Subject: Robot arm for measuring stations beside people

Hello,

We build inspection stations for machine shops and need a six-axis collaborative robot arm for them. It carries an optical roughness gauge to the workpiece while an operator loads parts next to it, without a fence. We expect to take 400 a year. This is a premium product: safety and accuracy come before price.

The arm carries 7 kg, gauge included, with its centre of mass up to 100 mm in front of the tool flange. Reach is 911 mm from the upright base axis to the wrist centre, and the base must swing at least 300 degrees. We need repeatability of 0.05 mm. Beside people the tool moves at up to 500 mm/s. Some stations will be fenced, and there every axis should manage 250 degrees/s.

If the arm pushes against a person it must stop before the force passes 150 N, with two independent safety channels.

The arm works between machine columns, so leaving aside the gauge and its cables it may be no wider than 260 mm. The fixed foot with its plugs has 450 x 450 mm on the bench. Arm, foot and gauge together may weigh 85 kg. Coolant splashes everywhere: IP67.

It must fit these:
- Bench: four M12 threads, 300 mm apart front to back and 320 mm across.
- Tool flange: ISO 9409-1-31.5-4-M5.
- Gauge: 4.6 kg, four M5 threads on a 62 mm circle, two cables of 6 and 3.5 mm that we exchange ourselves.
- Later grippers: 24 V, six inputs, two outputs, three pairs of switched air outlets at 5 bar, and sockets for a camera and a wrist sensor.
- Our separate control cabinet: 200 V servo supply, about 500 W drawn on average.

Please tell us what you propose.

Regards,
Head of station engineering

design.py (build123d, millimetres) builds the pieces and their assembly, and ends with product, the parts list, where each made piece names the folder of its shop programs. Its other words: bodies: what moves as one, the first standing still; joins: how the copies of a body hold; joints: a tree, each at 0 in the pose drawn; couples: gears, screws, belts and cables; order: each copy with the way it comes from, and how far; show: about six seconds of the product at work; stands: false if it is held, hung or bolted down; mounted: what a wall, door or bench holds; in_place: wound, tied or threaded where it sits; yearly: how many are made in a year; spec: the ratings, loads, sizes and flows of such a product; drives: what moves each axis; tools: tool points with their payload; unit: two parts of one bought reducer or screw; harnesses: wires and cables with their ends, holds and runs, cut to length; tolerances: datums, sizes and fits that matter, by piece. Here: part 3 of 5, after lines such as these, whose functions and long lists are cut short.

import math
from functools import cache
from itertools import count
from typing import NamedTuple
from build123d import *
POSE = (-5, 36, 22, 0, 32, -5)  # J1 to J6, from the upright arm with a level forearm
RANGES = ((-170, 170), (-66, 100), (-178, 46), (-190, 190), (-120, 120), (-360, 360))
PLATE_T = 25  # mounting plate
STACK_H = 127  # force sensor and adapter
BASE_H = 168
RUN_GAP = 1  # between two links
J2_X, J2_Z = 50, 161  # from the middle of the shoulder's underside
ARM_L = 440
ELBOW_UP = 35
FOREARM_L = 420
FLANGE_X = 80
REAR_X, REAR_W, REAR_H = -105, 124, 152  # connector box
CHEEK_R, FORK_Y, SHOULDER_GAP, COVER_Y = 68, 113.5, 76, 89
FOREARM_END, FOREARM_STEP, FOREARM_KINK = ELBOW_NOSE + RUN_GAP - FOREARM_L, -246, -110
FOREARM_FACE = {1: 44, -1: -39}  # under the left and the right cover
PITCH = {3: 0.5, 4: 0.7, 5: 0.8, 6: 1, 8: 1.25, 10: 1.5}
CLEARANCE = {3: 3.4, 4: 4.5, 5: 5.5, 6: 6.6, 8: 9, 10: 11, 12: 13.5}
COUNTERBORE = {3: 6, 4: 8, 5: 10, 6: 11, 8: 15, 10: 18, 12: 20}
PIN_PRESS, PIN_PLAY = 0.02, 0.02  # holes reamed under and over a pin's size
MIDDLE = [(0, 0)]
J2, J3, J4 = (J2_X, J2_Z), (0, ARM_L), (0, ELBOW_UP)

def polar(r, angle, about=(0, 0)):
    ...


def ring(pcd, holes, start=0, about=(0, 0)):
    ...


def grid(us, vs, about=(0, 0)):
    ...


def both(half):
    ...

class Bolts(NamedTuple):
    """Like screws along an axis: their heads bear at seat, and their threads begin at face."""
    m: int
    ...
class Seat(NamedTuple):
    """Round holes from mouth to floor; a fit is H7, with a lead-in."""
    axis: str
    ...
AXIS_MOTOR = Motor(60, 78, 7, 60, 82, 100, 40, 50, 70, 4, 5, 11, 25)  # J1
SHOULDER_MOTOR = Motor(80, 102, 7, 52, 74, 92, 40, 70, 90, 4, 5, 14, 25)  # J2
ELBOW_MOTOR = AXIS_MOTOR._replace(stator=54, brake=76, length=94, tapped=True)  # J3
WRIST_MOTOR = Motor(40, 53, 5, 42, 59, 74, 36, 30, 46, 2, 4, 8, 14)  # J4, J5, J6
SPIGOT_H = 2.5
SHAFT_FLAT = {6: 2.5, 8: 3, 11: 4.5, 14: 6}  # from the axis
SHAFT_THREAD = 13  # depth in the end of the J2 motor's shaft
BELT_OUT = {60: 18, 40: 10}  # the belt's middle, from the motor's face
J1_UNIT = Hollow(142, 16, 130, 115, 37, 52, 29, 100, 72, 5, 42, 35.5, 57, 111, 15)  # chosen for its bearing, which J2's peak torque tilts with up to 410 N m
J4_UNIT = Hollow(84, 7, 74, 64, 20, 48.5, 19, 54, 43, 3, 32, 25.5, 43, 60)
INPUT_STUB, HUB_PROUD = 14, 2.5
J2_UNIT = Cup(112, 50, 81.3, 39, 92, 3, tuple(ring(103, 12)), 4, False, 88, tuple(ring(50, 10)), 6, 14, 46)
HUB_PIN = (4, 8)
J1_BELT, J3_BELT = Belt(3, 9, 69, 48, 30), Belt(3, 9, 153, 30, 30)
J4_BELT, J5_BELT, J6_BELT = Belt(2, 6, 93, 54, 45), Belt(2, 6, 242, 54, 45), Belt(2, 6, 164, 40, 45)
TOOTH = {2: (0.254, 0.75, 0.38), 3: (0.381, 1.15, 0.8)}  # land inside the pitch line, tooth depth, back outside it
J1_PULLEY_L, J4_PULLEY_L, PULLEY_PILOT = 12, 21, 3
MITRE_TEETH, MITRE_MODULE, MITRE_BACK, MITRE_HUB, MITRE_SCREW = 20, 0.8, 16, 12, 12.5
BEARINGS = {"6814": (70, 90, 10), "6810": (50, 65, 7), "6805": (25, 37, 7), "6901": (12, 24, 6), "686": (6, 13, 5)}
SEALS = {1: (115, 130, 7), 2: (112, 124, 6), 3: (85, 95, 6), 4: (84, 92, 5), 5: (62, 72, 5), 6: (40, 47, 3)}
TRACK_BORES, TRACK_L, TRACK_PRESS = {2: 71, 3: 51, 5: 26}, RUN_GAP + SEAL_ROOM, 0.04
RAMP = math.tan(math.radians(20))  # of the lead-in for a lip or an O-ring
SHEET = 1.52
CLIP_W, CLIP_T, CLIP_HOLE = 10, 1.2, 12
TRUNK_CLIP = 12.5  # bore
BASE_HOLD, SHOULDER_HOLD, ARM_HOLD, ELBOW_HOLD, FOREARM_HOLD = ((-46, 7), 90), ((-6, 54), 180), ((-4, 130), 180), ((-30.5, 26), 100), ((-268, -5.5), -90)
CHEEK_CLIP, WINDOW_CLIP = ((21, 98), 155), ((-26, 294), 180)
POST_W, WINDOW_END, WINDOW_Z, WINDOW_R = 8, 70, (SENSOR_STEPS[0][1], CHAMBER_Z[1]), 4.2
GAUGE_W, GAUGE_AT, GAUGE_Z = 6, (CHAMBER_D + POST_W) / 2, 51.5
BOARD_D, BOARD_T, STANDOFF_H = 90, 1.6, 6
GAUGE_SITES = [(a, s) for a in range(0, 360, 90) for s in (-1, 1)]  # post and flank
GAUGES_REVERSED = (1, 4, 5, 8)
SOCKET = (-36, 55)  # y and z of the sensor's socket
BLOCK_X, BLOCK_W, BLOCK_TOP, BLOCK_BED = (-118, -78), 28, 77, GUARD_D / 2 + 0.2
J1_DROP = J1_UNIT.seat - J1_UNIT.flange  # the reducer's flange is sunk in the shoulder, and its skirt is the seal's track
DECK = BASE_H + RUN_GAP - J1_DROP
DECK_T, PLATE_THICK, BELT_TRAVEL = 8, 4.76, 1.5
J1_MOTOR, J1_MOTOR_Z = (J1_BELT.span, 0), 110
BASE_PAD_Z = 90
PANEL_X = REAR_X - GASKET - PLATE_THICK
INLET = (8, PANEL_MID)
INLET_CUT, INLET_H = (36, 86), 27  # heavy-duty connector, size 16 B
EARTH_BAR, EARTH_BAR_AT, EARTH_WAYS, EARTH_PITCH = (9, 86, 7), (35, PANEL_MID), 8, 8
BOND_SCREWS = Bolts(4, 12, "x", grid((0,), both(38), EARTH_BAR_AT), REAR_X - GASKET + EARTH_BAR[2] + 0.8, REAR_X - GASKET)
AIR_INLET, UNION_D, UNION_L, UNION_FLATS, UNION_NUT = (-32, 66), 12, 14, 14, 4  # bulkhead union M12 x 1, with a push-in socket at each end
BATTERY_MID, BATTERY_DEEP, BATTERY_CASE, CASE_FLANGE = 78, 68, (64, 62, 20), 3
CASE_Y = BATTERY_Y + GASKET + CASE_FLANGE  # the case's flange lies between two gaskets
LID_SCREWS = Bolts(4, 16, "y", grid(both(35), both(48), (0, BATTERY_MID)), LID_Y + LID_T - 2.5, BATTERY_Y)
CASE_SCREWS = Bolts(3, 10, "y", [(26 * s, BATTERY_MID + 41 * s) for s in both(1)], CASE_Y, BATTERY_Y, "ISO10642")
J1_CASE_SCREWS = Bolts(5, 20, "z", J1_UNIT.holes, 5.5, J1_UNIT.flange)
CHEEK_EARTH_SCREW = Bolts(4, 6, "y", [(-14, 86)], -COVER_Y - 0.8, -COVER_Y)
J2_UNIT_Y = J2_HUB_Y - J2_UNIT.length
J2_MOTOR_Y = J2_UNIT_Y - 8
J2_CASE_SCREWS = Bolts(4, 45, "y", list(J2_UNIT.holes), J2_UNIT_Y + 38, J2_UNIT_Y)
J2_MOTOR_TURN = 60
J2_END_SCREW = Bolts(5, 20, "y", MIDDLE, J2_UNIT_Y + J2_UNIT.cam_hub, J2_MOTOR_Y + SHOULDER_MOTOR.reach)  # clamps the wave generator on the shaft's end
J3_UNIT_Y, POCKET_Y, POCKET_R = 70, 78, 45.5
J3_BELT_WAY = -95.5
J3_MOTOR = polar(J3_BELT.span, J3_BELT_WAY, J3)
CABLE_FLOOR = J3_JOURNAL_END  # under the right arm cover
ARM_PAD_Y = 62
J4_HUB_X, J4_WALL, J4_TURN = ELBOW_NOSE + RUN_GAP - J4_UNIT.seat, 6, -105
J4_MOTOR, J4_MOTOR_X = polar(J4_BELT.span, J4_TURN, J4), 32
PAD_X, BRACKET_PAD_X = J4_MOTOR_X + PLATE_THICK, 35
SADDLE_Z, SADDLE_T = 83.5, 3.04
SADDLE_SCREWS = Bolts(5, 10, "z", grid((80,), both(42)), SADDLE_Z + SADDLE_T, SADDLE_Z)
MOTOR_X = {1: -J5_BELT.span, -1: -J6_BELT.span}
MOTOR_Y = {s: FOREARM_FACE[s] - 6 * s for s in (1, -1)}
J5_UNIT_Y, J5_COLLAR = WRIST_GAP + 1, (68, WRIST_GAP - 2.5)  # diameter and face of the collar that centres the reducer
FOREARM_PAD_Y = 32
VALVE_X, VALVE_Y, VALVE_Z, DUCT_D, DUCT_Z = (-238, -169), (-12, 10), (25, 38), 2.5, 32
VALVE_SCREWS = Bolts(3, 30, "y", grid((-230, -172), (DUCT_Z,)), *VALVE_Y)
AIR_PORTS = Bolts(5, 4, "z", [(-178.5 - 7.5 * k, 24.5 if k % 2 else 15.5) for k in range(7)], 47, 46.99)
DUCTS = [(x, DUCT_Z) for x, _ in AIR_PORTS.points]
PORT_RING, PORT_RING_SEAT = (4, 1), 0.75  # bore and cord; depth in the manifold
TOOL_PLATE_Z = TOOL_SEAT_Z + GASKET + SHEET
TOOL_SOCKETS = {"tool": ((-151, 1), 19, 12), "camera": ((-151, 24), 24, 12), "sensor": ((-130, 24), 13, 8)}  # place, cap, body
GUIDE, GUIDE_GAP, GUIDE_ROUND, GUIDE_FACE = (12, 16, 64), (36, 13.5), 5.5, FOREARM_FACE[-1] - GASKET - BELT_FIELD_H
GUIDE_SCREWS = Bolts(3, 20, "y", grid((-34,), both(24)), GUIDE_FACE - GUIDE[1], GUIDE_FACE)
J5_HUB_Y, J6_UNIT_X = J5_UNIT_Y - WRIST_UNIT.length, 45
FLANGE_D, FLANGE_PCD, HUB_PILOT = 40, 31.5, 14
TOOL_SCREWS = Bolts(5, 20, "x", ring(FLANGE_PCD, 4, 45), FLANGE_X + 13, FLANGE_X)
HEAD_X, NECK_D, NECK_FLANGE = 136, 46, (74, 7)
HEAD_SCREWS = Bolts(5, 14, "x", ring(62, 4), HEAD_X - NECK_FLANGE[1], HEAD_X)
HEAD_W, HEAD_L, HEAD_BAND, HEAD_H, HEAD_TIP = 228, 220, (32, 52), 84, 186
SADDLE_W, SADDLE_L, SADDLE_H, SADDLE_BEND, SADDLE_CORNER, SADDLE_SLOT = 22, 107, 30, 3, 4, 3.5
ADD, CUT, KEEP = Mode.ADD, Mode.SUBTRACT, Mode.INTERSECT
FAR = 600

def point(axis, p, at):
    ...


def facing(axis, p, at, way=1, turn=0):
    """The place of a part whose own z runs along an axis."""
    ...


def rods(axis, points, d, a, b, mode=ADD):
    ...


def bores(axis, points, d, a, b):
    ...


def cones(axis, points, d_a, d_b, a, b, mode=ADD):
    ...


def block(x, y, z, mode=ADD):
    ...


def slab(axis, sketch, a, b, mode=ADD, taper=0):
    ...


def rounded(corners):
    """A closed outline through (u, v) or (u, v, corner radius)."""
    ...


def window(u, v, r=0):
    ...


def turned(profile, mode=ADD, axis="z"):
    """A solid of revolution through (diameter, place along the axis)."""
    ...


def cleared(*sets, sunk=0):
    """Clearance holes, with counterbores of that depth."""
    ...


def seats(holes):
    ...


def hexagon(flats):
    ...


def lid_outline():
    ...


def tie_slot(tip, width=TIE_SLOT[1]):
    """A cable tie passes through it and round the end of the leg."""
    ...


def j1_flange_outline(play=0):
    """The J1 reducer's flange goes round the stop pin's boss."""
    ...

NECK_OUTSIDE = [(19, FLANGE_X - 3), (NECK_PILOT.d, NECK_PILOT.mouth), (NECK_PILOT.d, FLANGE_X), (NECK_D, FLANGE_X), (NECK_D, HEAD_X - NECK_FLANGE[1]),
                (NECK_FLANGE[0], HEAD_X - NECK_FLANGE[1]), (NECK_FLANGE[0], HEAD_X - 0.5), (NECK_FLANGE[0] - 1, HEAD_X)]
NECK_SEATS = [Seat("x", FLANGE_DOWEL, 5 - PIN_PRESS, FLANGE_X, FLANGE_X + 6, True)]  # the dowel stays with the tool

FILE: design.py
def make_head_adapter():
    with BuildPart() as part:
        turned([(0, FLANGE_X - 3), *NECK_OUTSIDE, (0, HEAD_X)], axis="x")
        seats(NECK_SEATS)
        cleared(TOOL_SCREWS, sunk=50)
        cleared(HEAD_SCREWS)
    return part.part


def make_cable_saddle():
    w, t, r = SADDLE_L / 2, SADDLE_T, SADDLE_BEND
    with BuildPart() as part:
        slab("x", rounded([(-w, SADDLE_H), (-w, 0, r + t), (w, 0, r + t), (w, SADDLE_H), (w - t, SADDLE_H), (w - t, t, r), (t - w, t, r), (t - w, SADDLE_H)]), *both(SADDLE_W))
        slab("y", window(both(SADDLE_W / 2), both(SADDLE_H), SADDLE_CORNER), *both(w + 1), KEEP)
        bores("z", [(0, y) for _, y in SADDLE_SCREWS.points], CLEARANCE[5], 0, t)
        slab("y", tie_slot(SADDLE_H, SADDLE_SLOT), *both(w + 1), CUT)
    return part.part


def guide_outline(ends=both(GUIDE[2] / 2)):
    return Pos(GUIDE_SCREWS.points[0][0], 0) * window(both(GUIDE[0] / 2), sorted(ends), GUIDE_ROUND)


def guide_legs():
    return [guide_outline((s * GUIDE_GAP[0] / 2, s * GUIDE[2] / 2)) for s in both(1)]


def make_cable_guide():
    """A bridge on two rounded legs, between which the cables slide."""
    with BuildPart() as part:
        slab("y", guide_outline(), GUIDE_FACE - GUIDE_GAP[1], GUIDE_SCREWS.seat)
        for leg in guide_legs():
            slab("y", leg, GUIDE_FACE, GUIDE_FACE - GUIDE_GAP[1])
        cleared(GUIDE_SCREWS)
    return part.part.clean()


# ---------------------------------------------------------------- bought parts
CAP_HEAD = {3: (5.5, 2.5), 4: (7, 3), 5: (8.5, 4), 6: (10, 5), 8: (13, 6), 10: (16, 8)}  # head, key


@cache
def screw(standard, m, length):
    with BuildPart() as part:
        rods("z", MIDDLE, m, -length, 0)
        if standard == "ISO4026":
            slab("z", hexagon(m / 2), 0, -m / 2, CUT)
        elif standard == "ISO10642":
            cones("z", MIDDLE, 2.24 * m, m, 0, -0.62 * m)
            slab("z", hexagon(0.65 * m), 0, -m / 2, CUT)
        elif standard == "ISO7380":
            turned([(0, 0), (1.9 * m, 0), (1.9 * m, 0.1 * m), (1.6 * m, 0.3 * m), (0.85 * m, 0.55 * m), (0, 0.55 * m)])
            slab("z", hexagon(0.6 * m), 0.2 * m, m, CUT)
        else:
            rods("z", MIDDLE, CAP_HEAD[m][0], 0, m)
            slab("z", hexagon(CAP_HEAD[m][1]), 0.45 * m, m, CUT)
    return part.part


def screws(frame, b, part=None):
    return [frame * facing(b.axis, p, b.seat, -b.way) * (part or screw(b.standard, b.m, b.length)) for p in b.points]


def set_screw(frame, shaft, m, length):
    """It bears on the shaft's flat."""
    return frame * facing("x", (0, 0), SHAFT_FLAT[shaft] + length) * screw("ISO4026", m, length)


@cache
def sleeve(bore, d, length):
    with BuildPart() as part:
        turned([(bore, 0), (d, 0), (d, length), (bore, length)])
    return part.part


@cache
def dowel(d, length):
    end = d / 10
    with BuildPart() as part:
        turned([(0, 0), (d - 2 * end, 0), (d, end), (d, length - end), (d - 2 * end, length), (0, length)])
    return part.part


def stop_pin(groove, angle):
    seat = groove.pin_seat(angle)
    return facing(seat.axis, seat.points[0], seat.floor, groove.way) * dowel(groove.pin, groove.pin_length)


def buffers(frame, groove):
    seat = groove.buffer_seat
    return [frame * facing(seat.axis, p, seat.floor, -groove.way) * dowel(seat.d, groove.depth - 1) for p in seat.points]


@cache
def toothed_washer():
    with BuildPart() as part:
        slab("z", rounded([polar(4 - 0.6 * (k // 2 % 2), 9 * k) for k in range(40)]), 0, 0.8)
        bores("z", MIDDLE, 4.3, 0, 0.8)
    return part.part


def inner_ring(size):
    bore, d, width = BEARINGS[size]
    return sleeve(bore, bore + 0.32 * (d - bore), width)


def outer_ring(size):
    """With its balls and seals."""
    bore, d, width = BEARINGS[size]
    lip, rim = bore + 0.32 * (d - bore) + 0.1, d - 0.3 * (d - bore)
    with BuildPart() as part:
        turned([(lip, 0.3), (rim, 0.3), (rim, 0), (d, 0), (d, width), (rim, width), (rim, width - 0.3), (lip, width - 0.3)])
    return part.part


def lip_seal(joint, sizes=SEALS):
    shaft, d, width = sizes[joint]
    with BuildPart() as part:
        turned([(d, 0), (d, width), (d - 2, width), (d - 2, 1), (shaft + 3, 1), (shaft + 2, width - 0.5), (shaft, width - 0.5), (shaft, width - 1.2), (shaft + 1, 0)])
    return part.part


def flat_bore(shaft):
    """A bore or shaft end with its flat toward x."""
    with BuildSketch() as outline:
        Circle(shaft / 2)
        add(window((SHAFT_FLAT[shaft], shaft), both(shaft)), mode=CUT)
    return outline.sketch


def motor_section(m):
    """The corners are relieved for the flange screws."""
    with BuildSketch() as outline:
        RectangleRounded(m.frame, m.frame, 2)
        across = m.pcd - COUNTERBORE[m.m]
        Rectangle(across, across, rotation=45, mode=KEEP)
    return outline.sketch


def motor_sockets(m):
    """Mouths of the power and the encoder socket, across x."""
    return ((0, -m.flange - 18), m.frame / 2 + 0.8), ((0, -(m.brake + m.length) / 2), m.encoder_d / 2 + 0.8)


MOUTHS = {"Nano-Fit 2x3": (9, 7, 6.2), "JST GH 7": (10.5, 4.7, 3.2), "JST GH 4": (6.7, 4.7, 3.2), "DF11 2x6": (14.5, 5.5, 4.7)}  # length, width, depth


def socket_mouth(plug, axis, p, at, way=1):
    long, wide, deep = MOUTHS[plug]
    slab(axis, Pos(*p) * window(both(long / 2 + 1), both(wide / 2 + 1)), at, at - way * (deep + 1))
    slab(axis, Pos(*p) * window(both(long / 2), both(wide / 2)), at, at - way * deep, CUT)


@cache
def motor_stator(m):
    with BuildPart() as part:
        slab("z", window(both(m.frame / 2), both(m.frame / 2)), -m.flange, 0)
        rods("z", MIDDLE, m.corners, -m.flange, 0, KEEP)
        rods("z", MIDDLE, m.spigot, 0, SPIGOT_H)
        slab("z", motor_section(m), -m.stator, -m.flange)
        bores("z", ring(m.pcd, m.holes, 45), m.m if m.tapped else CLEARANCE[m.m], -m.flange, 0)
        bores("z", MIDDLE, m.shaft + 0.1, -m.stator, SPIGOT_H)
        bores("z", MIDDLE, m.frame / 2 + 1, -m.stator, -m.flange - 2)
        socket_mouth("Nano-Fit 2x3", "x", *motor_sockets(m)[0])
    return part.part


@cache
def motor_brake(m):
    with BuildPart() as part:
        slab("z", motor_section(m), -m.brake, -m.stator)
        bores("z", MIDDLE, m.shaft + 0.1, -m.brake, -m.stator)
        bores("z", MIDDLE, 0.7 * m.frame + 1, -m.stator - 4, -m.stator)
    return part.part


@cache
def motor_encoder(m):
    with BuildPart() as part:
        rods("z", MIDDLE, m.encoder_d, -m.length, -m.brake)
        fillet(part.edges().group_by(Axis.Z)[0], 3)
        bores("z", MIDDLE, 23, -m.brake - 8, -m.brake)
        socket_mouth("JST GH 7", "x", *motor_sockets(m)[1])
    return part.part


@cache
def motor_rotor(m):
    with BuildPart() as part:
        rods("z", MIDDLE, m.shaft, -m.brake - 6, 5)
        slab("z", flat_bore(m.shaft), 5, m.reach)
        rods("z", MIDDLE, m.frame / 2, -m.stator + 3, -m.flange - 2.3)  # magnets
        rods("z", MIDDLE, 0.7 * m.frame, -m.stator - 3.7, -m.stator - 0.3)  # brake disc
        rods("z", MIDDLE, 21, -m.brake - 7, -m.brake - 6)  # code disc
        if m is SHOULDER_MOTOR:
            bores("z", MIDDLE, J2_END_SCREW.m, m.reach - SHAFT_THREAD, m.reach)
    return part.part


def motor_screws(m, length):
    return Bolts(m.m, length, "z", ring(m.pcd, m.holes, 45), -m.flange, 0)


@cache
def cup_case(u):
    """Circular spline and outer race."""
    room, top, low = u.flex + 0.4, u.length - u.proud, 0.65 * u.length - 0.2
    with BuildPart() as part:
        turned([(u.mouth, 0), (u.d - 0.6, 0), (u.d, 0.3), (u.d, top - 0.8), (u.d - 1.6, top), (u.race + 0.3, top), (u.race + 0.3, low), (room, low), (room, 0.8),
                (room - 2.4, 0.8), (room - 2.4, 1.5), (u.mouth, 1.5)])
        if u.tapped:
            bores("z", u.holes, u.m, 0, 8)
        else:
            bores("z", u.holes, CLEARANCE[u.m], 0, top)
        if u is J2_UNIT:
            bores("z", u.holes, 7.3, J2_CASE_SCREWS.seat - J2_UNIT_Y, top)
    return part.part


@cache
def cup_hub(u):
    """Flexspline and inner race."""
    top, low, floor = u.length - u.proud - 0.3, 0.65 * u.length, u.cup + 0.2
    with BuildPart() as part:
        turned([(0, floor), (u.flex - 1.6, floor), (u.flex - 1.6, 1), (u.flex, 1), (u.flex, floor), (u.flex + 1, floor), (u.flex + 1, low), (u.race, low), (u.race, top),
                (u.hub, top), (u.hub, u.length - 0.3), (u.hub - 0.6, u.length), (HUB_PILOT, u.length), (HUB_PILOT, u.length - 2.5), (0, u.length - 2.5)])
        bores("z", u.hub_holes, u.hub_m, floor, u.length)
        if u.hub_pins:
            bores("z", u.hub_pins, HUB_PIN[0] + PIN_PLAY, floor, u.length)
        if u is J2_UNIT:  # the way to the end screw
            bores("z", MIDDLE, HUB_PILOT, floor, u.length)
    return part.part


@cache
def wave_generator(u):
    cam = u.flex - 1.8
    with BuildPart() as part:
        turned([(0, 1.7), (cam, 1.7), (cam, 0.3 * u.length), (2 * u.shaft, 0.3 * u.length), (2 * u.shaft, u.cam_hub), (0, u.cam_hub)])
        if u is J2_UNIT:
            slab("z", flat_bore(u.shaft), 0, J2_END_SCREW.face - J2_UNIT_Y, CUT)
            bores("z", MIDDLE, CLEARANCE[J2_END_SCREW.m], 0, u.length)
        else:
            slab("z", flat_bore(u.shaft), 0, u.length, CUT)
    return part.part


def hollow_case(u):
    """Flexspline and outer race."""
    shaft, low = u.bore + 5.3, u.seat - u.flange
    with BuildPart() as part:
        turned([(u.hub + 0.3, HUB_PROUD), (u.body - 2, HUB_PROUD), (u.body, HUB_PROUD + 1 / RAMP), (u.body, low),
                (u.d - 1, low), (u.d, low + 0.8), (u.d, u.seat), (u.body, u.seat), (u.body, u.length - 0.8),
                (u.body - 1.6, u.length), (shaft, u.length), (shaft, u.seat - 2), (u.race + 0.3, u.seat - 2), (u.race + 0.3, low + 1.8), (u.hub + 0.3, low + 1.8)])
        bores("z", u.holes, CLEARANCE[u.m], low, u.seat)
        bores("z", ring(u.tube_pcd, 3), 3, u.length - 7, u.length)
        if u is J1_UNIT:
            slab("z", j1_flange_outline(0.1), 0, u.length, KEEP)
            bores("z", u.holes, 9, low, low + J1_CASE_SCREWS.seat)
    return part.part


def hollow_hub(u):
    """Circular spline and inner race."""
    low, top = u.seat - u.flange + 2, u.seat - 2.2
    with BuildPart() as part:
        turned([(u.bore + 5.3, 0), (u.hub - 0.6, 0), (u.hub, 0.3), (u.hub, low), (u.race, low), (u.race, top), (u.bore + 5.3, top)])
        bores("z", u.hub_holes, u.m, 0, 8)
    return part.part


def hollow_input(u):
    """The wave generator's shaft."""
    with BuildPart() as part:
        turned([(u.bore, -INPUT_STUB), (u.end, -INPUT_STUB), (u.end, -0.3), (u.bore + 5, -0.3), (u.bore + 5, u.length - 1), (u.bore, u.length - 1)])
        bores("z", ring(u.end_pcd, 6), 3, -INPUT_STUB, 6 - INPUT_STUB)
    return part.part


def belt_point(b, s, h):
    """The point s along the loop from the far side of the driven pulley, h outside the pitch line."""
    r1, r2, total = b.radius(b.driven), b.radius(b.motor), b.teeth * b.pitch
    s %= total
    if s > total / 2:
        x, y = belt_point(b, total - s, h)
        return x, -y
    wrap = math.pi / 2 + math.asin((r1 - r2) / b.span)
    run = b.span * math.sin(wrap)
    if s < r1 * wrap:
        return polar(r1 + h, 180 - math.degrees(s / r1))
    if s < r1 * wrap + run:
        return polar(s - r1 * wrap, 90 - math.degrees(wrap), polar(r1 + h, 180 - math.degrees(wrap)))
    return polar(r2 + h, math.degrees((total / 2 - s) / r2), (b.span, 0))


def timing_belt(b):
    land, depth, back = TOOTH[b.pitch]
    tooth = [(-0.3, 0), (-0.16, depth), (0.16, depth), (0.3, 0)]
    inside = [belt_point(b, (k + u) * b.pitch, -land - h) for k in range(b.teeth) for u, h in tooth]
    r1, r2 = b.radius(b.driven) + back, b.radius(b.motor) + back
    touch = math.degrees(math.acos((r1 - r2) / b.span))
    with BuildPart() as part:
        with BuildLine() as loop:
            first = CenterArc((0, 0), r1, touch, 360 - 2 * touch)
            second = CenterArc((b.span, 0), r2, -touch, 2 * touch)
            Line(first @ 1, second @ 0)
            Line(second @ 1, first @ 0)
        slab("z", Face(loop.wire(), [Wire.make_polygon(inside)]), *both(b.width / 2))
    return part.part


def pulley_teeth(pitch, teeth):
    land, depth, _ = TOOTH[pitch]
    tip = teeth * pitch / (2 * math.pi) - land - 0.02
    gap = [(-0.36, 0), (-0.2, depth + 0.1), (0.2, depth + 0.1), (0.36, 0)]
    return Face(Wire.make_polygon([polar(tip - h, 180 + 360 * (k + u) / teeth) for k in range(teeth) for u, h in gap]))


def pulley_flanges(pitch, width, teeth, middle=0):
    for s in both(1):
        rods("z", MIDDLE, teeth * pitch / math.pi + 2.5, middle + s * (width / 2 + 0.5), middle + s * (width / 2 + 1))


@cache
def timing_pulley(pitch, width, teeth, shaft, m, flanged):
    """The belt's middle is z = 0. One pulley of each drive is flanged, and the belt slides sideways onto the other."""
    with BuildPart() as part:
        slab("z", pulley_teeth(pitch, teeth), *both(width / 2 + 0.5))
        if flanged:
            pulley_flanges(pitch, width, teeth)
        slab("z", flat_bore(shaft), *both(width), CUT)
        bores("x", MIDDLE, m, 0, FAR)
    return part.part


def ring_pulley(b, unit, length, middle):
    """It is centred by a collar on the end of a hollow input shaft, and screwed to it."""
    with BuildPart() as part:
        slab("z", pulley_teeth(b.pitch, b.driven), -INPUT_STUB - length, -INPUT_STUB)
        pulley_flanges(b.pitch, b.width, b.driven, middle)
        rods("z", MIDDLE, unit.end + 4, -INPUT_STUB - 1, PULLEY_PILOT - INPUT_STUB)
        seats([Seat("z", MIDDLE, unit.end + 0.02, PULLEY_PILOT - INPUT_STUB, -INPUT_STUB, True)])
        bores("z", MIDDLE, unit.bore, -FAR, 0)
        bores("z", ring(unit.end_pcd, 6), CLEARANCE[3], -FAR, 0)
    return part.part


def rotor_turn(b):
    """It puts the motor pulley's grooves under the belt's teeth."""
    return Rot(0, 0, 180 + 180 * (b.teeth % 2) / b.motor)


@cache
def mitre_gear():
    """The apex of the pitch cone is the origin."""
    heel = MITRE_TEETH * MITRE_MODULE / 2
    cone, pressure = heel * math.sqrt(2), math.radians(20)
    flank = []
    for h in (-1.25, -0.7, -0.3, 0.1, 0.55, 1):
        phi = math.acos(min(1, cone * math.cos(pressure) / (cone + h * MITRE_MODULE)))
        half = (math.pi * MITRE_MODULE / 4 - 0.03) / cone + math.tan(pressure) - pressure - math.tan(phi) + phi
        flank.append((heel * math.tan(math.pi / 4 + math.atan(h * MITRE_MODULE / cone)), math.degrees(half * math.sqrt(2))))
    outline = [polar(r, (k + 0.25) * 360 / MITRE_TEETH + s * a) for k in range(MITRE_TEETH) for s in (-1, 1) for r, a in flank[::-s]]
    with BuildPart() as part:
        add(Solid.make_loft([Wire.make_polygon([(f * x, f * y, f * heel) for x, y in outline]) for f in (0.55, 1.2)], True))
        turned([(0, 6.2), (10, 6.2), (14, 4.2), (23.6, 4.2), (13, 9.5), (0, 9.5)], KEEP)
        rods("z", MIDDLE, MITRE_HUB, 9.5, MITRE_BACK)
        slab("z", flat_bore(6), 0, MITRE_BACK, CUT)
        bores("x", [(0, MITRE_SCREW)], 3, 0, FAR)
    return part.part


@cache
def p_clip(bore):
    """It stands on z = 0, with the bundle along y."""
    high = bore / 2 + CLIP_T
    with BuildPart() as part:
        rods("y", [(0, high)], 2 * high, *both(CLIP_W / 2))
        slab("z", rounded([(0, -CLIP_W / 2), (CLIP_HOLE + 5, -CLIP_W / 2, 4), (CLIP_HOLE + 5, CLIP_W / 2, 4), (0, CLIP_W / 2)]), 0, CLIP_T)
        bores("y", [(0, high)], bore, *both(CLIP_W))
        bores("z", [(CLIP_HOLE, 0)], 4.3, -1, 2)
    return part.part


@cache
def standoff():
    with BuildPart() as part:
        slab("z", hexagon(5.5), 0, STANDOFF_H)
        rods("z", MIDDLE, 3, -6, 0)
        bores("z", MIDDLE, 3, 1.5, STANDOFF_H)
    return part.part


@cache
def gauge_set():
    with BuildPart() as part:
        block(both(GAUGE_W / 2), both(GAUGE_W / 2), (0, 1))
    return part.part


def inlet_housing():
    """It stands on the panel, z = 0, with its insert and two locking levers."""
    with BuildPart() as part:
        slab("z", window(both(21.5), both(57), 4), 0, 5)
        bores("z", grid(both(16), both(51.5)), CLEARANCE[4], 0, 5)
        slab("z", window(both(21.5), both(46.5), 5), 5, INLET_H)
        slab("z", window(both(17), both(41), 2), -PLATE_THICK, 0)
        for s in both(1):
            for x in both(22.5):
                slab("x", rounded([(s * 22, 8), (s * 34, 8), (s * 58, 34), (s * 58, 42), (s * 22, 36)]), x - 1.2, x + 1.2)
            block(both(22.5), (s * 56, s * 58), (34, 42))
    return part.part


HOOD_H, GLANDS = 62, grid((0,), both(20))


def inlet_hood():
    with BuildPart() as part:
        slab("z", window(both(21), both(46.5), 5), INLET_H, INLET_H + HOOD_H, taper=2)
        for at in GLANDS:
            slab("z", Pos(*at) * hexagon(27), INLET_H + HOOD_H, INLET_H + HOOD_H + 14)
        cones("z", GLANDS, 26, 19, INLET_H + HOOD_H + 14, INLET_H + HOOD_H + 22)
    return part.part


SMALL_INLET_H, SMALL_HOOD_H = 23, 48


def sensor_socket():
    with BuildPart() as part:
        slab("z", window(both(14), both(20), 6), 0, 3)
        bores("z", grid((0,), both(15)), CLEARANCE[3], 0, 3)
        slab("z", window(both(13), both(11.5), 3), 3, SMALL_INLET_H)
        rods("z", MIDDLE, 18, -2, 0)
        for x in both(13.6):  # the locking lever
            slab("x", rounded([(4, 9), (-4, 9), (-20, 26), (-20, 34), (4, 30)]), x - 0.6, x + 0.6)
        block(both(13.6), (-20, -18.8), (26, 34))
    return part.part


def sensor_hood():
    with BuildPart() as part:
        slab("z", window(both(13), both(11.5), 3), SMALL_INLET_H, SMALL_INLET_H + SMALL_HOOD_H - 14, taper=2)
        slab("z", hexagon(19), SMALL_INLET_H + SMALL_HOOD_H - 14, SMALL_INLET_H + SMALL_HOOD_H)
    return part.part


CELLS, CELL_D, CELL_L = (-23.25, -7.75, 7.75, 23.25), 14.5, 50.5  # IEC 60086 LR6
CELL_Y = CASE_Y - CELL_D / 2 - 0.1
BATTERY_SOCKET = ((-15, 60), 66.5)


def battery_case():
    wide, high, deep = BATTERY_CASE
    with BuildPart() as part:
        slab("y", lid_outline(), CASE_Y - CASE_FLANGE, CASE_Y)
        slab("y", Pos(0, BATTERY_MID) * window(both(wide / 2), both(high / 2), 4), CASE_Y - deep, CASE_Y - CASE_FLANGE)
        ends = (BATTERY_MID - CELL_L / 2, BATTERY_MID + CELL_L / 2)
        for x in CELLS:
            block((x - CELL_D / 2 - 0.05, x + CELL_D / 2 + 0.05), (CELL_Y, FAR), ends, CUT)
        bores("z", grid(CELLS, (CELL_Y,)), CELL_D + 0.1, *ends)
        cleared(LID_SCREWS, CASE_SCREWS)
        cones("y", CASE_SCREWS.points, 2.24 * CASE_SCREWS.m, CASE_SCREWS.m, CASE_Y, CASE_Y - 0.62 * CASE_SCREWS.m, CUT)
        socket_mouth("DF11 2x6", "y", *BATTERY_SOCKET, -1)
    return part.part


@cache
def cell():
    with BuildPart() as part:
        turned([(0, 0), (CELL_D, 0), (CELL_D, CELL_L - 1.2), (5, CELL_L - 1.2), (5, CELL_L), (0, CELL_L)])
    return part.part


def earth_bar():
    wide, long, high = EARTH_BAR
    terminals = grid((0,), [EARTH_PITCH * (k - (EARTH_WAYS - 1) / 2) for k in range(EARTH_WAYS)], EARTH_BAR_AT)
    with BuildPart() as part:
        slab("x", Pos(*EARTH_BAR_AT) * window(both(wide / 2), both(long / 2)), BOND_SCREWS.face, BOND_SCREWS.face + high)
        bores("x", terminals, 3, BOND_SCREWS.face + 1, BOND_SCREWS.face + high)
        cleared(BOND_SCREWS)
    return part.part


HOSE_D, HOSE_GRIP, AIR_ELBOW = 4, 12, (9, 15)  # the elbow's height and reach


def air_coupling():
    with BuildPart() as part:
        slab("z", hexagon(UNION_FLATS), 0, 6)
        turned([(0, -UNION_L), (UNION_D, -UNION_L), (UNION_D, 0), (10, 0), (10, 17), (0, 17)])
        bores("z", MIDDLE, 2.5, -UNION_L, 17)
        for mouth, way in ((-UNION_L, 1), (17, -1)):
            bores("z", MIDDLE, HOSE_D, mouth, mouth + way * HOSE_GRIP)
    return part.part


def union_nut():
    with BuildPart() as part:
        slab("z", hexagon(UNION_FLATS), -PLATE_THICK - UNION_NUT, -PLATE_THICK)
        bores("z", MIDDLE, UNION_D, -UNION_L, 0)
    return part.part


def air_elbow():
    """It stands on z = 0, and takes the hose from x."""
    high, reach = AIR_ELBOW
    with BuildPart() as part:
        slab("z", hexagon(8), 0, 3)
        turned([(0, -AIR_PORTS.length), (5, -AIR_PORTS.length), (5, 0), (7.5, 0), (7.5, high), (0, high)])
        rods("x", [(0, high)], 8.5, -4.5, reach)
        bores("z", MIDDLE, DUCT_D, -AIR_PORTS.length, high)
        bores("x", [(0, high)], 3, -2, reach)
        bores("x", [(0, high)], HOSE_D, reach - HOSE_GRIP, reach)
    return part.part


@cache
def port_plug(bore=0):
    with BuildPart() as part:
        turned([(bore, -AIR_PORTS.length), (5, -AIR_PORTS.length), (5, 0), (8.2, 0), (8.2, 2.9), (6.8, 3.5), (bore, 3.5)])
        slab("z", hexagon(7), -AIR_PORTS.length, 3.5, KEEP)
        block(both(0.5), both(5), (2, 4), CUT)
    return part.part


VALVE_SOCKET, VALVE_INLET = (-1, sum(VALVE_Z) / 2), (-219, -1)  # in its rear face, in its underside


def valve_block():
    with BuildPart() as part:
        slab("y", window(VALVE_X, VALVE_Z, 1), *VALVE_Y)
        for x in (sum(VALVE_X) / 2 + 10.5 * k for k in (-1, 0, 1)):  # the valves on their manifold
            block((x - 5, x + 5), (VALVE_Y[0] - 10, VALVE_Y[0]), VALVE_Z)
        bores("y", DUCTS, DUCT_D, VALVE_Y[1] - 6, VALVE_Y[1])
        bores("y", DUCTS, PORT_RING[0] + 2 * PORT_RING[1] + 0.1, VALVE_Y[1] - PORT_RING_SEAT, VALVE_Y[1])
        cleared(VALVE_SCREWS)
        socket_mouth("JST GH 4", "x", VALVE_SOCKET, VALVE_X[0], -1)
        bores("z", [VALVE_INLET], AIR_PORTS.m, VALVE_Z[0], VALVE_Z[0] + 6)
    return part.part


@cache
def o_ring(bore, cord):
    with BuildPart() as part:
        Torus((bore + cord) / 2, cord / 2)
    return part.part


SOCKET_BELOW, SOCKET_ABOVE = 7, 13


def round_socket(cap, body):
    with BuildPart() as part:
        slab("z", hexagon(cap - 2), 0, 3)
        rods("z", MIDDLE, cap - 4, 3, SOCKET_ABOVE)
        rods("z", MIDDLE, body, -SOCKET_BELOW, 0)
    return part.part


def socket_nut(body):
    with BuildPart() as part:
        slab("z", hexagon(body + 2), -SHEET - 3, -SHEET)
        bores("z", MIDDLE, body, -SOCKET_BELOW, 0)
    return part.part


def socket_cap(d):
    with BuildPart() as part:
        turned([(d - 4, 3.5), (d, 3.5), (d, 5), (d - 2, 5), (d - 2, SOCKET_ABOVE), (d - 4, SOCKET_ABOVE + 1), (0, SOCKET_ABOVE + 1), (0, SOCKET_ABOVE), (d - 4, SOCKET_ABOVE)])
    return part.part


HEAD_SOCKETS = {"data": (-24, -85), "power": (-52, -85)}


def head_outline(inset=0):
    return window(both(HEAD_W / 2 - inset), both(HEAD_L / 2 - inset), 38 - inset)


def head_top():
    with BuildPart() as part:
        slab("x", head_outline(), HEAD_X + HEAD_BAND[0], HEAD_X, taper=8)
        fillet(part.edges().group_by(Axis.X)[0], 13)
        bores("x", HEAD_SCREWS.points, 5, HEAD_X, HEAD_X + 10)
    return part.part


def head_band():
    with BuildPart() as part:
        slab("x", head_outline(0.5), HEAD_X + HEAD_BAND[0], HEAD_X + HEAD_BAND[1])
    return part.part


def head_bottom():
    with BuildPart() as part:
        slab("x", head_outline(), HEAD_X + HEAD_BAND[1], HEAD_X + HEAD_H, taper=8)
        fillet(part.edges().group_by(Axis.X)[-1], 13)
    return part.part

def head_optics():
    low = HEAD_X + HEAD_H
    with BuildPart() as part:
        slab("x", window((-45, 25), (-45, 42), 6), low, low + 55)
        rods("x", [(-25, -25)], 38, low, low + 78)
        rods("x", [(0, 24)], 34, low, HEAD_X + HEAD_TIP - 14)
        cones("x", [(0, 24)], 24, 16, HEAD_X + HEAD_TIP - 14, HEAD_X + HEAD_TIP)
    return part.part


ON_PLATE = Pos(0, 0, PLATE_T)
BASE = Pos(0, 0, PLATE_T + STACK_H)
SHOULDER = BASE * Pos(0, 0, BASE_H + RUN_GAP) * Rot(0, 0, POSE[0])
ARM = SHOULDER * Pos(J2_X, 0, J2_Z) * Rot(0, POSE[1], 0)
ELBOW = ARM * Pos(0, 0, ARM_L) * Rot(0, POSE[2], 0)
FOREARM = ELBOW * Pos(FOREARM_L, 0, ELBOW_UP) * Rot(POSE[3], 0, 0)
WRIST = FOREARM * Rot(0, POSE[4], 0)
TOOL = WRIST * Rot(POSE[5], 0, 0)

# reducers, at their own origins
J1_AT = BASE * Pos(0, 0, DECK)
J1_CASE_AT = SHOULDER * Pos(0, 0, -J1_DROP)
J2_AT = ARM * facing("y", (0, 0), J2_UNIT_Y)
J3_AT = ARM * facing("y", J3, J3_UNIT_Y, -1)
J3_HUB_AT = ELBOW * facing("y", (0, 0), J3_UNIT_Y, -1)
J4_AT = ELBOW * facing("x", J4, J4_HUB_X, 1, J4_TURN)
J4_CASE_AT = FOREARM * facing("x", (0, 0), FOREARM_END - J4_UNIT.seat, 1, J4_TURN)
J5_AT = FOREARM * facing("y", (0, 0), J5_UNIT_Y, -1)
J5_HUB_AT = WRIST * facing("y", (0, 0), J5_UNIT_Y, -1)
J6_AT = WRIST * facing("x", (0, 0), J6_UNIT_X, 1, 90)
J6_HUB_AT = TOOL * facing("x", (0, 0), J6_UNIT_X, 1, 90)
# motors, at their flange faces, with their sockets toward x
MOTORS = {1: AXIS_MOTOR, 2: SHOULDER_MOTOR, 3: ELBOW_MOTOR, 4: WRIST_MOTOR, 5: WRIST_MOTOR, 6: WRIST_MOTOR}
MOTOR_AT = {1: BASE * facing("z", J1_MOTOR, J1_MOTOR_Z, 1, -90), 2: ARM * facing("y", (0, 0), J2_MOTOR_Y, 1, J2_MOTOR_TURN), 3: ARM * facing("y", J3_MOTOR, J3_UNIT_Y, 1, -90),
            4: ELBOW * facing("x", J4_MOTOR, J4_MOTOR_X, 1, -90), 5: FOREARM * facing("y", (MOTOR_X[1], 0), MOTOR_Y[1], 1, 180),
            6: FOREARM * facing("y", (MOTOR_X[-1], 0), MOTOR_Y[-1], -1, 180)}
# belts, at the middle of their driven pulleys
BELTS = {1: J1_BELT, 3: J3_BELT, 4: J4_BELT, 5: J5_BELT, 6: J6_BELT}
BELT_AT = {1: BASE * Pos(0, 0, J1_MOTOR_Z + BELT_OUT[60]), 3: ARM * facing("y", J3, J3_UNIT_Y + BELT_OUT[60], 1, J3_BELT_WAY),
           4: ELBOW * facing("x", J4, J4_MOTOR_X + BELT_OUT[40], 1, J4_TURN), 5: FOREARM * facing("y", (0, 0), MOTOR_Y[1] + BELT_OUT[40], 1, 180),
           6: FOREARM * facing("y", (0, 0), MOTOR_Y[-1] - BELT_OUT[40], -1, 180)}
PULLEY_AT = {j: BELT_AT[j] * Pos(b.span, 0, 0) * rotor_turn(b) for j, b in BELTS.items()}
ROTOR_AT = {2: MOTOR_AT[2], **{j: at * Pos(0, 0, -BELT_OUT[MOTORS[j].frame]) for j, at in PULLEY_AT.items()}}
CROSS_GEAR_AT, NOSE_GEAR_AT = FOREARM * facing("y", (0, 0), 0, -1, 180), WRIST * facing("x", (0, 0), 0, 1, 180 - POSE[4] % (360 / MITRE_TEETH))
INLET_AT, SOCKET_AT = BASE * facing("x", INLET, PANEL_X, -1), ON_PLATE * facing("x", SOCKET, BLOCK_X[0], -1)
UNION_AT, AIR_ELBOW_AT = BASE * facing("x", AIR_INLET, PANEL_X, -1), FOREARM * facing("z", VALVE_INLET, VALVE_Z[0], -1, 180)
TOOL_SOCKET_AT = {name: FOREARM * Pos(*p, TOOL_PLATE_Z) for name, (p, _, _) in TOOL_SOCKETS.items()}
SADDLE_AT = ELBOW * Pos(SADDLE_SCREWS.points[0][0], 0, SADDLE_Z)
LEFT_GUIDE_AT = FOREARM * Pos(0, sum(FOREARM_FACE.values()), 0) * Rot(180, 0, 0)
GAUGES_AT = [ON_PLATE * Rot(0, 0, a) * facing("y", (GAUGE_AT, GAUGE_Z), s * POST_W / 2, s) for a, s in GAUGE_SITES]
BRACKETS_AT = [BASE * facing("z", BASE_HOLD[0], BASE_PAD_Z, -1, BASE_HOLD[1]), SHOULDER * facing("y", SHOULDER_HOLD[0], -COVER_Y - SHEET, 1, SHOULDER_HOLD[1]),
               ELBOW * facing("x", ELBOW_HOLD[0], BRACKET_PAD_X, -1, ELBOW_HOLD[1]), FOREARM * facing("y", FOREARM_HOLD[0], FOREARM_PAD_Y, -1, FOREARM_HOLD[1]),
               ARM * facing("y", ARM_HOLD[0], ARM_PAD_Y, -1, ARM_HOLD[1])]
CLIPS_AT = [SHOULDER * facing("y", CHEEK_CLIP[0], -COVER_Y, -1, CHEEK_CLIP[1]), ARM * facing("y", WINDOW_CLIP[0], CABLE_FLOOR, -1, WINDOW_CLIP[1])]


def at(frame, x=0, y=0, z=0):
    return [round(v, 4) for v in (frame * Pos(x, y, z)).position]


def way(frame, x=0, y=0, z=0):
    return [round(v, 6) for v in ((frame * Pos(x, y, z)).position - frame.position).normalized()]


def copies(name, last, first=1):
    return [f"{name}-{k}" for k in range(first, last + 1)]


def threads(m, points, a, b, axis="z", male=False, pitch=None):
    return [{"male": male, "d": m, "pitch": pitch or PITCH[m], "from": list(point(axis, p, a)), "to": list(point(axis, p, b))} for p in points]


def cap_thread(socket, male=False):
    return threads(TOOL_SOCKETS[socket][1] - 4, MIDDLE, SOCKET_ABOVE, 3.5, male=male, pitch=1)


def hub_threads(u):
    return threads(u.hub_m, u.hub_holes, u.length, u.cup + 0.2)


def hub_pin(u):
    return Pos(*u.hub_pins[0], u.length - HUB_PIN[1] / 2) * dowel(*HUB_PIN)


def made(name, material, finish):
    return {"folder": name.lower().replace(" ", "_"), "material": material, "finish": finish}


def bought(name, material, finish, grams, **more):
    return {"bought": name, "material": material, "finish": finish, "grams": grams, **more}


def standard(b, **more):
    return {"bought": f"{b.standard} M{b.m}x{b.length}", **more}


def put(names, frame, direction, travel):
    return {"put": names, "from": way(frame, **{direction[1]: int(direction[0] + "1")}), "travel": travel}


def led(names, frame, *moves):
    """A way in of several straight moves, given from the place outward."""
    return {"put": names, "path": [at(Pos(-frame.position) * frame, *move) for move in moves]}


def positions(zone, *fits, bands=()):
    """Pin holes and pilots that must meet those of another piece all at once."""
    placed = [{"at": [round(c, 3) for c in point(s.axis, p, (s.mouth + s.floor) / 2)], "d": s.d, "position": zone} for s in fits for p in s.points]
    return {"features": [*placed, *bands]}


def band(size, d, axis, place, **more):
    """A diameter about the piece's origin that is held closer than its process usually is."""
    return {"at": [round(c, 3) for c in point(axis, (0, 0), place)], "d": d, "size": size, **more}


def journal_bands(steps):
    return [band("js7", d, "y", end + TRACK_L / 2) for d, end in steps]


def hinge(name, on, moves, frame, axis, joint=0):
    span = {"range": [q - POSE[joint - 1] for q in RANGES[joint - 1]]} if joint else {}
    return {"name": name, "type": "hinge", "on": on, "moves": moves, "at": at(frame), "axis": way(frame, **{axis: 1}), **span}


# ---------------------------------------------------------------- wiring
# The cabinet holds the six-axis amplifier, the brake outputs and the two-channel stop circuit, which cuts motor power and drops the brakes.
# It is left out, and so are its cables beyond the two hoods.
# Rails, all from the cabinet through the inlet, unless said otherwise:
#   motor phases   200 V three-phase from one amplifier channel each: J1 2.8 A (limited to 4.0), J2 4.4 A (7.7), J3 2.4 A (4.2), J4 and J5 0.9 A (2.5), J6 0.9 A (2.6)
#   brakes         24 V from the brake outputs: J1 to J3 0.35 A, J4 to J6 0.25 A
#   encoders       5 V 0.1 A and one screened pair each, to the axis card; 6 V from the cells in the base keeps their counts
#   tool           24 V 0.7 A, six inputs and two outputs; three valves of 15 mA; camera and wrist sensor lines; one air line
#   force sensor   5 V 0.05 A and two RS-485 pairs through its own socket, to the safety inputs; each channel makes its own 3.3 V for its gauges
# Earth: each motor's frame has its own wire, and earths the link that it is screwed to; the shoulder, which has no motor, has a screw of its own.
# The feed comes over the inlet's leading earth contact to the earth bar. Each data pair's screen has a contact of its own, and is earthed in the cabinet.
# At J1, J3 and J4 the bundle is left untied, and runs in a loop and along the axis, so that each fine wire, each pair and the hose twists by itself.
# The J3 loop lies beside the J4 motor; the J4 loop fills the elbow's rear, and leaves about 0.16 m of its run along the axis.
# Air: bulkhead union, hose, elbow fitting, manifold; from there through seven O-rings to six outlets, plugged while no gripper is fitted, and to the silencer.
def end(on, by, frame, **more):
    """The wires leave along the frame's z, and their row runs along its x."""
    return {"on": on, "by": by, "at": at(frame), "out": way(frame, z=1), "row": way(frame, x=1), **more}


def hold(frame, place, direction, **more):
    return {"at": at(frame, *place), "along": way(frame, *direction), **more}


def via(frame, *places):
    return [at(frame, *place) for place in places]


def inline(body, by, frame, mates, **more):
    """One half of a plug pair between two harnesses."""
    return {"body": body, "by": by, "at": at(frame), "out": way(frame, z=1), "row": way(frame, x=1), "mates": mates, **more}


class Lead(NamedTuple):
    """One wire; without a gauge, a screened twisted pair."""
    net: str
    gauge: int = 0
    colour: str = ""
    amps: float = 0
    source: str = "signal"


MOTOR_COPIES = {1: ("Axis", 1), 2: ("Shoulder", 1), 3: ("Elbow", 1), 4: ("Wrist", 2), 5: ("Wrist", 1), 6: ("Wrist", 3)}
MOTOR_WIRES = {"Axis": (20, 2.8, 0.35), "Shoulder": (20, 4.4, 0.35), "Elbow": (22, 2.4, 0.35), "Wrist": (24, 0.9, 0.25)}  # gauge, phase amps, brake amps
COLOURS = ["brown", "blue", "white", "green", "pink", "yellow", "violet", "grey", "red", "black"]
SENSOR_NETS = ["B_N", "B_P", "GND", "+5V", "GND", "A_N", "A_P"]  # seven ways, so that this plug and the gauges' six-way plugs can't be swapped


def signals(*nets, amps=0.05):
    return [Lead(net, 26, colour, amps) for net, colour in zip(nets, COLOURS)]


def motor_leads(j):
    gauge, amps, brake = MOTOR_WIRES[MOTOR_COPIES[j][0]]
    phases = [Lead(f"J{j}_{phase}", gauge, f"600 V {colour}", amps, "power") for phase, colour in zip("UVW", ("red", "white", "black"))]
    backup = [Lead("CELLS_6V", 28, "orange", 0.001, "cells"), Lead("CELLS_0V", 28, "grey", 0.001, "cells")]
    return {f"M{j}": [*phases, Lead("PE", gauge, "green-yellow", 0, "earth"), *signals(f"J{j}_BRAKE_P", f"J{j}_BRAKE_N", amps=brake)],
            f"P{j}": [*signals(f"J{j}_5V", f"J{j}_0V", amps=0.1), Lead(f"J{j}_DATA"), *backup]}


# what each plug takes, from its first pin on
LEADS = {**{plug: leads for j in MOTOR_COPIES for plug, leads in motor_leads(j).items()}, "valves": signals("RO1", "RO3", "RO5", "VALVE_0V"),
         "tool": [*signals("RI1", "RI2", "RI3", "RI4", "RI5", "RI6", "RO7", "RO8"), Lead("TOOL_24V", 26, "red", 0.7), Lead("TOOL_0V", 26, "black", 0.7)],
         "camera": [*signals("CAM_12V", "CAM_0V"), Lead("VIDEO"), Lead("SYNC")], "sensor": [*signals("FS_5V", "FS_0V"), Lead("FS")]}


def wire(lead, start, finish):
    return [lead.net, start, finish, f"AWG{lead.gauge} PTFE flex {lead.colour}", lead.amps]


def pair(lead, start, finish):
    """It takes three contacts at each end."""
    near, far = ([next(pins).split(".") for _ in range(3)] for pins in (start, finish))
    cores = [[f"{lead.net}_{core}", a, b, colour, 0] for core, (_, a), (_, b), colour in zip(("P", "N", "SCREEN"), near, far, ("white", "blue", "screen"))]
    return {"kind": "2x0.08 twisted screened robot cable", "d": 2, "from": near[0][0], "to": far[0][0], "cores": cores}


def contacts(name, first=1):
    return (f"{name}.{k}" for k in count(first))


def connect(*links):
    """Each link: plugs, the contacts that feed their leads (or a choice of them by source), and the contacts where these end, if not at the plugs."""
    wires, cables = [], []
    for plugs, feed, far in links:
        for plug in plugs:
            finish = far or contacts(plug)
            for lead in LEADS[plug]:
                start = feed[lead.source] if isinstance(feed, dict) else feed
                if lead.gauge:
                    wires.append(wire(lead, next(start), next(finish)))
                else:
                    cables.append(pair(lead, start, finish))
    return {"wires": wires, "cables": cables}


def motor_ends(*joints):
    ends = {}
    for j in joints:
        (kind, k), (power, encoder) = MOTOR_COPIES[j], motor_sockets(MOTORS[j])
        ends[f"M{j}"] = end(f"{kind} motor stator-{k}", "Nano-Fit 2x3", MOTOR_AT[j] * facing("x", *power), keyed="by the branch's length")
        ends[f"P{j}"] = end(f"{kind} motor encoder-{k}", "JST GH 7", MOTOR_AT[j] * facing("x", *encoder), keyed="by the branch's length")
    return ends


# plug pairs: the link that they lie in, their kind and their place
PLUG_PAIRS = {"arm power": ("upper arm", "Micro-Fit 2x6", ARM * Pos(-2, -89, 280)), "arm encoders": ("upper arm", "DF11 2x7", ARM * Pos(-2, -100, 280)),
              "tool plate": ("forearm", "DF11 2x12", FOREARM * facing("z", (-158, -8), -12, -1, 90))}


def lead_ends(*names):
    return {name: inline(body, by, frame * Rot(180, 0, 0), f"Arm.{name}") for name, (body, by, frame) in PLUG_PAIRS.items() if name in names}


def arm_ends():
    return {"inlet": end("Inlet hood-1", "heavy-duty 97", BASE * facing("x", INLET, PANEL_X + PLATE_THICK, 1, 90), drawn="Inlet socket-1", amps=10),
            "earth": end("Earth bar-1", "ferrule", BASE * facing("x", EARTH_BAR_AT, BOND_SCREWS.face + EARTH_BAR[2], 1, 90), pitch=EARTH_PITCH),
            "shoulder earth": {**end("Earth screw-2", "ring M4", SHOULDER * facing("y", CHEEK_EARTH_SCREW.points[0], CHEEK_EARTH_SCREW.face)),
                               "out": [0, 0, -1], "row": way(SHOULDER, y=-1)},
            "air": end("Air coupling-1", "fitting", BASE * facing("x", AIR_INLET, PANEL_X + UNION_L)),
            "cells": end("Battery case-1", "DF11 2x6", BASE * facing("y", *BATTERY_SOCKET, -1)),
            "valves": end("Valve block-1", "JST GH 4", FOREARM * facing("x", VALVE_SOCKET, VALVE_X[0], -1)),
            "valve air": end("Air elbow-1", "fitting", AIR_ELBOW_AT * facing("x", (0, AIR_ELBOW[0]), AIR_ELBOW[1])),
            **{name: inline(*place, f"{'Tool plate' if name == 'tool plate' else 'Arm motors'}.{name}", fitted_in_place=True) for name, place in PLUG_PAIRS.items()},
            **motor_ends(1, 4, 5, 6)}


def arm_wires():
    earth = contacts("earth")
    feed = {"power": contacts("inlet"), "signal": contacts("inlet", 25), "earth": earth, "cells": contacts("cells")}
    bonds = [wire(Lead("PE", 18, "green-yellow"), "inlet.97", next(earth)), wire(Lead("PE", 20, "green-yellow"), next(earth), "shoulder earth.1")]
    lines = connect((["M1", "P1", "M4", "P4", "M5", "P5", "M6", "P6", "valves"], feed, None), (["M2", "M3"], feed, contacts("arm power")),
                    (["P2", "P3"], feed, contacts("arm encoders")), (TOOL_SOCKETS, feed, contacts("tool plate")))
    return {"wires": bonds + lines["wires"], "cables": [*lines["cables"], {"kind": "PU hose 4x2.5", "d": 4, "from": "air", "to": "valve air"}]}


# The J2 and J3 motors are plugged, and their leads tied, while the upper arm is open; the leads' ends are drawn out through its window.
MOTOR_HARNESS = {
    "name": "Arm motors", "after": "Bracket screw-10", "ends": {**motor_ends(2, 3), **lead_ends("arm power", "arm encoders")},
    **connect((["M2", "M3"], contacts("arm power"), None), (["P2", "P3"], contacts("arm encoders"), None)),
    "holds": {"arm tie": hold(ARM, (-1.2, 26.5, 130), (0, 0, 1), tie="Cable bracket-5"),
              "J3 split": hold(ARM, (-8, 12, 172), (0, -0.5, 1)),
              "window split": hold(ARM, (-3, -66, 238), (0, -1, 0.3))},
    "runs": [["M2", 105, "arm tie", 47, "J3 split", 110, "window split", 50, "arm power"], ["window split", 60, "arm encoders"],
             ["P2", 150, *via(ARM, (20, -35, 58), (5, 10, 95)), "arm tie"], ["J3 split", 65, "M3"], ["J3 split", 70, "P3"]]}

# The sockets are soldered on the bench.
TOOL_HARNESS = {
    "name": "Tool plate", "after": "Wrist sensor socket cap-1", **connect((TOOL_SOCKETS, contacts("tool plate"), None)),
    "ends": {**{name: end(socket, "solder", TOOL_SOCKET_AT[name] * facing("z", (0, 0), -SOCKET_BELOW, -1), pitch=1.1)
                for name, socket in zip(TOOL_SOCKETS, ("Tool socket-1", "Camera socket-1", "Wrist sensor socket-1"))}, **lead_ends("tool plate")},
    "runs": [["tool plate", 55, "tool"], ["tool plate", 65, "camera"], ["tool plate", 75, *via(FOREARM, (-146, 16, 24)), "sensor"]]}

# The trunk is drawn through the hollow joints before its plug pairs' housings, the clips, the connector panel and the forearm's side go on.
ARM_HARNESS = {
    "name": "Arm", "after": "Tool plate screw-4", "ends": arm_ends(), **arm_wires(),
    "holds": {"base split": hold(BASE, (-74, 2, 82), (1, 0, 0)),
              "J1 split": hold(BASE, (0, -56, 55), (1, 0, 0)),
              "base tie": hold(BASE, (-46, 0.5, 55), (0, 0, -1), tie="Cable bracket-1"),
              "shoulder tie": hold(SHOULDER, (0.6, -55, 54), (0, -1, 0), tie="Cable bracket-4"),
              "cheek clip": hold(CLIPS_AT[0], (0, 0, TRUNK_CLIP / 2 + CLIP_T), (0, -1, 0), by="Trunk clip-2", after="Trunk clip-2"),
              "window clip": hold(CLIPS_AT[1], (0, 0, TRUNK_CLIP / 2 + CLIP_T), (0, -1, 0), by="Trunk clip-1", after="Trunk clip-1"),
              "elbow tie": hold(ELBOW, (0, -29.5, 20.5), (0, *polar(1, ELBOW_HOLD[1] - 90)), tie="Cable bracket-3"),
              "J4 split": hold(ELBOW, (-18, 16, -22), (0, 0, -1)),
              "forearm tie": hold(FOREARM, (FOREARM_HOLD[0][0], 0, 0), (1, 0, 0), tie="Cable bracket-2"),
              "wrist split": hold(FOREARM, (-192, 8, -32), (1, 0, 0))},
    "runs": [["inlet", 34, "base split", 43, "base tie"], ["base split", 70, *via(BASE, (-58, 20, 80)), "earth"], ["base split", 75, *via(BASE, (-58, -14, 72)), "air"],
             ["base split", 100, *via(BASE, (-50, 30, 66)), "cells"],
             ["base split", 105, *via(BASE, (-40, -35, 66)), "J1 split", 70, "M1"], ["J1 split", 75, "P1"],
             ["base tie", 315, *via(BASE, (-38, 0, 30), (-22, 0, 23), (-6, 0, 31), (0, 0, 55), (0, 0, 118), (0, 0, 160)),
              *via(SHOULDER, (0, 0, 26), (0, -9, 47), (0, -30, 55)), "shoulder tie"],
             ["shoulder tie", 80, *via(SHOULDER, (3, -86, 60), (12, -96, 80)), "cheek clip"],
             ["shoulder tie", 70, *via(SHOULDER, (2, -80, 44), (-4, -96, 44), (-13, -98, 62)), "shoulder earth"],
             ["cheek clip", 425, *via(SHOULDER, (38, -99, 134)), *via(ARM, (0, -88, 0), (-5, -66, 25), (-14, -56, 58), (-22, -50, 150), (-26, -56, 220), (-26, -76, 262)),
              "window clip"],
             ["window clip", 86, *via(ARM, (-13, -91, 326)), "arm power"], ["window clip", 92, *via(ARM, (-13, -100, 326)), "arm encoders"],
             ["window clip", 335, *via(ARM, (-24, -92, 350), (-16, -100, 395), (-4, -97, 428)),
              *via(ELBOW, (2, -74, 2), (0, -50, -12), (-20, -40, -26), (-40, -41, -12), (-35, -47, 10), (-14, -47, 17)), "elbow tie"],
             ["elbow tie", 90, *via(ELBOW, (4, -5, 20), (-6, 15, 12)), "J4 split", 60, *via(ELBOW, (0, 4, -46)), "M4"], ["J4 split", 55, *via(ELBOW, (-28, 2, -42)), "P4"],
             ["elbow tie", 405, *via(ELBOW, (2, -8, 21), (6, 14, 27), (10, 22, 52), (10, 2, 71), (2, -28, 68), (-22, -42, 52), (-48, -32, 36), (-47, -7, 33),
                                     *((x, *J4) for x in (-22, 33, 80, 124))), "forearm tie"],
             ["forearm tie", 55, "M5"], ["forearm tie", 65, "P5"], ["forearm tie", 50, "valves"], ["forearm tie", 42, "valve air"],
             ["forearm tie", 90, *via(FOREARM, (-228, 4, -24)), "wrist split", 95, *via(FOREARM, (-165, -14, -34), (-166, -24, -12)), "M6"],
             ["wrist split", 72, *via(FOREARM, (-162, 26, -16)), "P6"], ["wrist split", 47, "tool plate"]]}


def gauge_nets(k):
    """Both ends and the tap of a set's half bridge on each channel."""
    return [net for c in "AB" for net in (f"+3V3{c}", f"{c}{k}", "GND")[::-1 if k in GAUGES_REVERSED else 1]]


def gauge_harness(k, angle, side):
    frame = ON_PLATE * Rot(0, 0, angle)
    return {"name": f"Gauge {k}", "after": "Board screw-4",
            "ends": {"gauge": end(f"Gauge set-{k}", "solder", GAUGES_AT[k - 1] * Pos(0, 0, 1), pitch=1), "board": {"board": "Sensor board-1", "ref": f"J{k}", "keyed": "by length"}},
            "runs": [{"via": ["gauge", 72, *via(frame, (78, side * 17, 55), (50, side * 15, 63)), "board"], "cover": "twisted"}],
            "wires": [wire(Lead(net, 30, COLOURS[n], 0.002), f"gauge.{n + 1}", f"board.{n + 1}") for n, net in enumerate(gauge_nets(k))]}


SENSOR_HARNESS = {
    "name": "Sensor", "after": "Socket screw-2",
    "ends": {"socket": end("Sensor plug-1", "heavy-duty 8", SOCKET_AT * facing("z", (0, 0), -2, -1), drawn="Sensor socket-1", amps=10),
             "board": {"board": "Sensor board-1", "ref": "J9", "keyed": "by length"}},
    "runs": [{"via": ["socket", 105, *via(ON_PLATE, (-90, *SOCKET), (-72, -31, 58), (-48, -10, 64)), "board"], "cover": "twisted"}],
    "wires": [wire(lead, f"socket.{n}", f"board.{n}") for n, lead in enumerate(signals(*SENSOR_NETS), 1)]}

GUIDE_Y = GUIDE_GAP[1] - 5 - GUIDE_FACE
HEAD_HARNESS = {
    "name": "Measuring head", "after": "Saddle screw-2",
    "ends": {"computer": {"by": "open", "at": at(BASE, -215, -84, 30), "out": [0, 0, 1]},
             **{name: end("Measuring head top-1", plug, TOOL * facing("x", HEAD_SOCKETS[name], HEAD_X, -1)) for name, plug in (("data", "M12 8"), ("power", "M8 4"))}},
    "holds": {"base": hold(BASE, (-97, -25, REAR_H + 4.8), (0, 1, 0), by="tape", on="Base-1"),
              "waist": hold(ARM, (-70, 0, 170), (0, 0, 1), by="tape", on="Upper arm-1"),
              "fork": hold(ARM, (-50, -40, 298.2), (59, 0, 35), by="tape", on="Arm side-1"),
              "saddle": hold(SADDLE_AT, (0, SADDLE_L / 2 - 6, SADDLE_H - 5), (1, 0, 0), tie="Cable saddle-1"),
              "guide": hold(LEFT_GUIDE_AT, (GUIDE_SCREWS.points[0][0], -GUIDE_Y, 0), (1, 0, 0), tie="Cable guide-2", after="Guide screw-4"),
              "head": hold(TOOL, (HEAD_X - 4.8, 10, -48), (0, 1, 0), by="tape", on="Measuring head top-1")},
    "runs": [["computer", 220, *via(BASE, (-165, -66, 139)), "base", 640, *via(BASE, (-130, 90, 190), (-150, 130, 300), (-70, 50, 400)), "waist"],
             ["waist", 162, *via(ARM, (-76, -25, 255), (-72, -37, 286)), "fork"],
             {"via": ["fork", 500, *via(ARM, (17, -52, 345), (62, -58, 385)), *via(ELBOW, (74, -66, 20), (50, -66, 85), (18, -20, 118), (35, 35, 112)), "saddle"], "cover": "ties"},
             {"via": ["saddle", 470, *via(FOREARM, (-265, 85, 35), (-215, 115, -25), (-130, 100, -40)), "guide"], "cover": "ties"},
             # the right guide carries this loop above the head, and lets it slide as the flange turns
             {"via": ["guide", 880, *via(FOREARM, (45, 62, -5), (98, 25, -12), (98, -45, -42), (65, -80, -95), (15, -85, -135), (-50, -80, -145), (-105, -68, -105),
                                           (-112, -60, -45), (-72, -59, -8), (-34, -58, -4), (10, -60, -12), (62, -60, -55)), "head"], "cover": "ties"},
             ["head", 210, *via(TOOL, (95, 50, -55), (45, 15, -75)), "data"], ["head", 265, *via(TOOL, (90, 55, -65), (35, 0, -90)), "power"]],
    "cables": [{"kind": "8x0.14 screened robot cable, turquoise green", "d": 6, "from": "computer", "to": "data", "amps": 0.1},
               {"kind": "2x0.34 robot cable, grey", "d": 3.5, "from": "computer", "to": "power", "amps": 1}]}
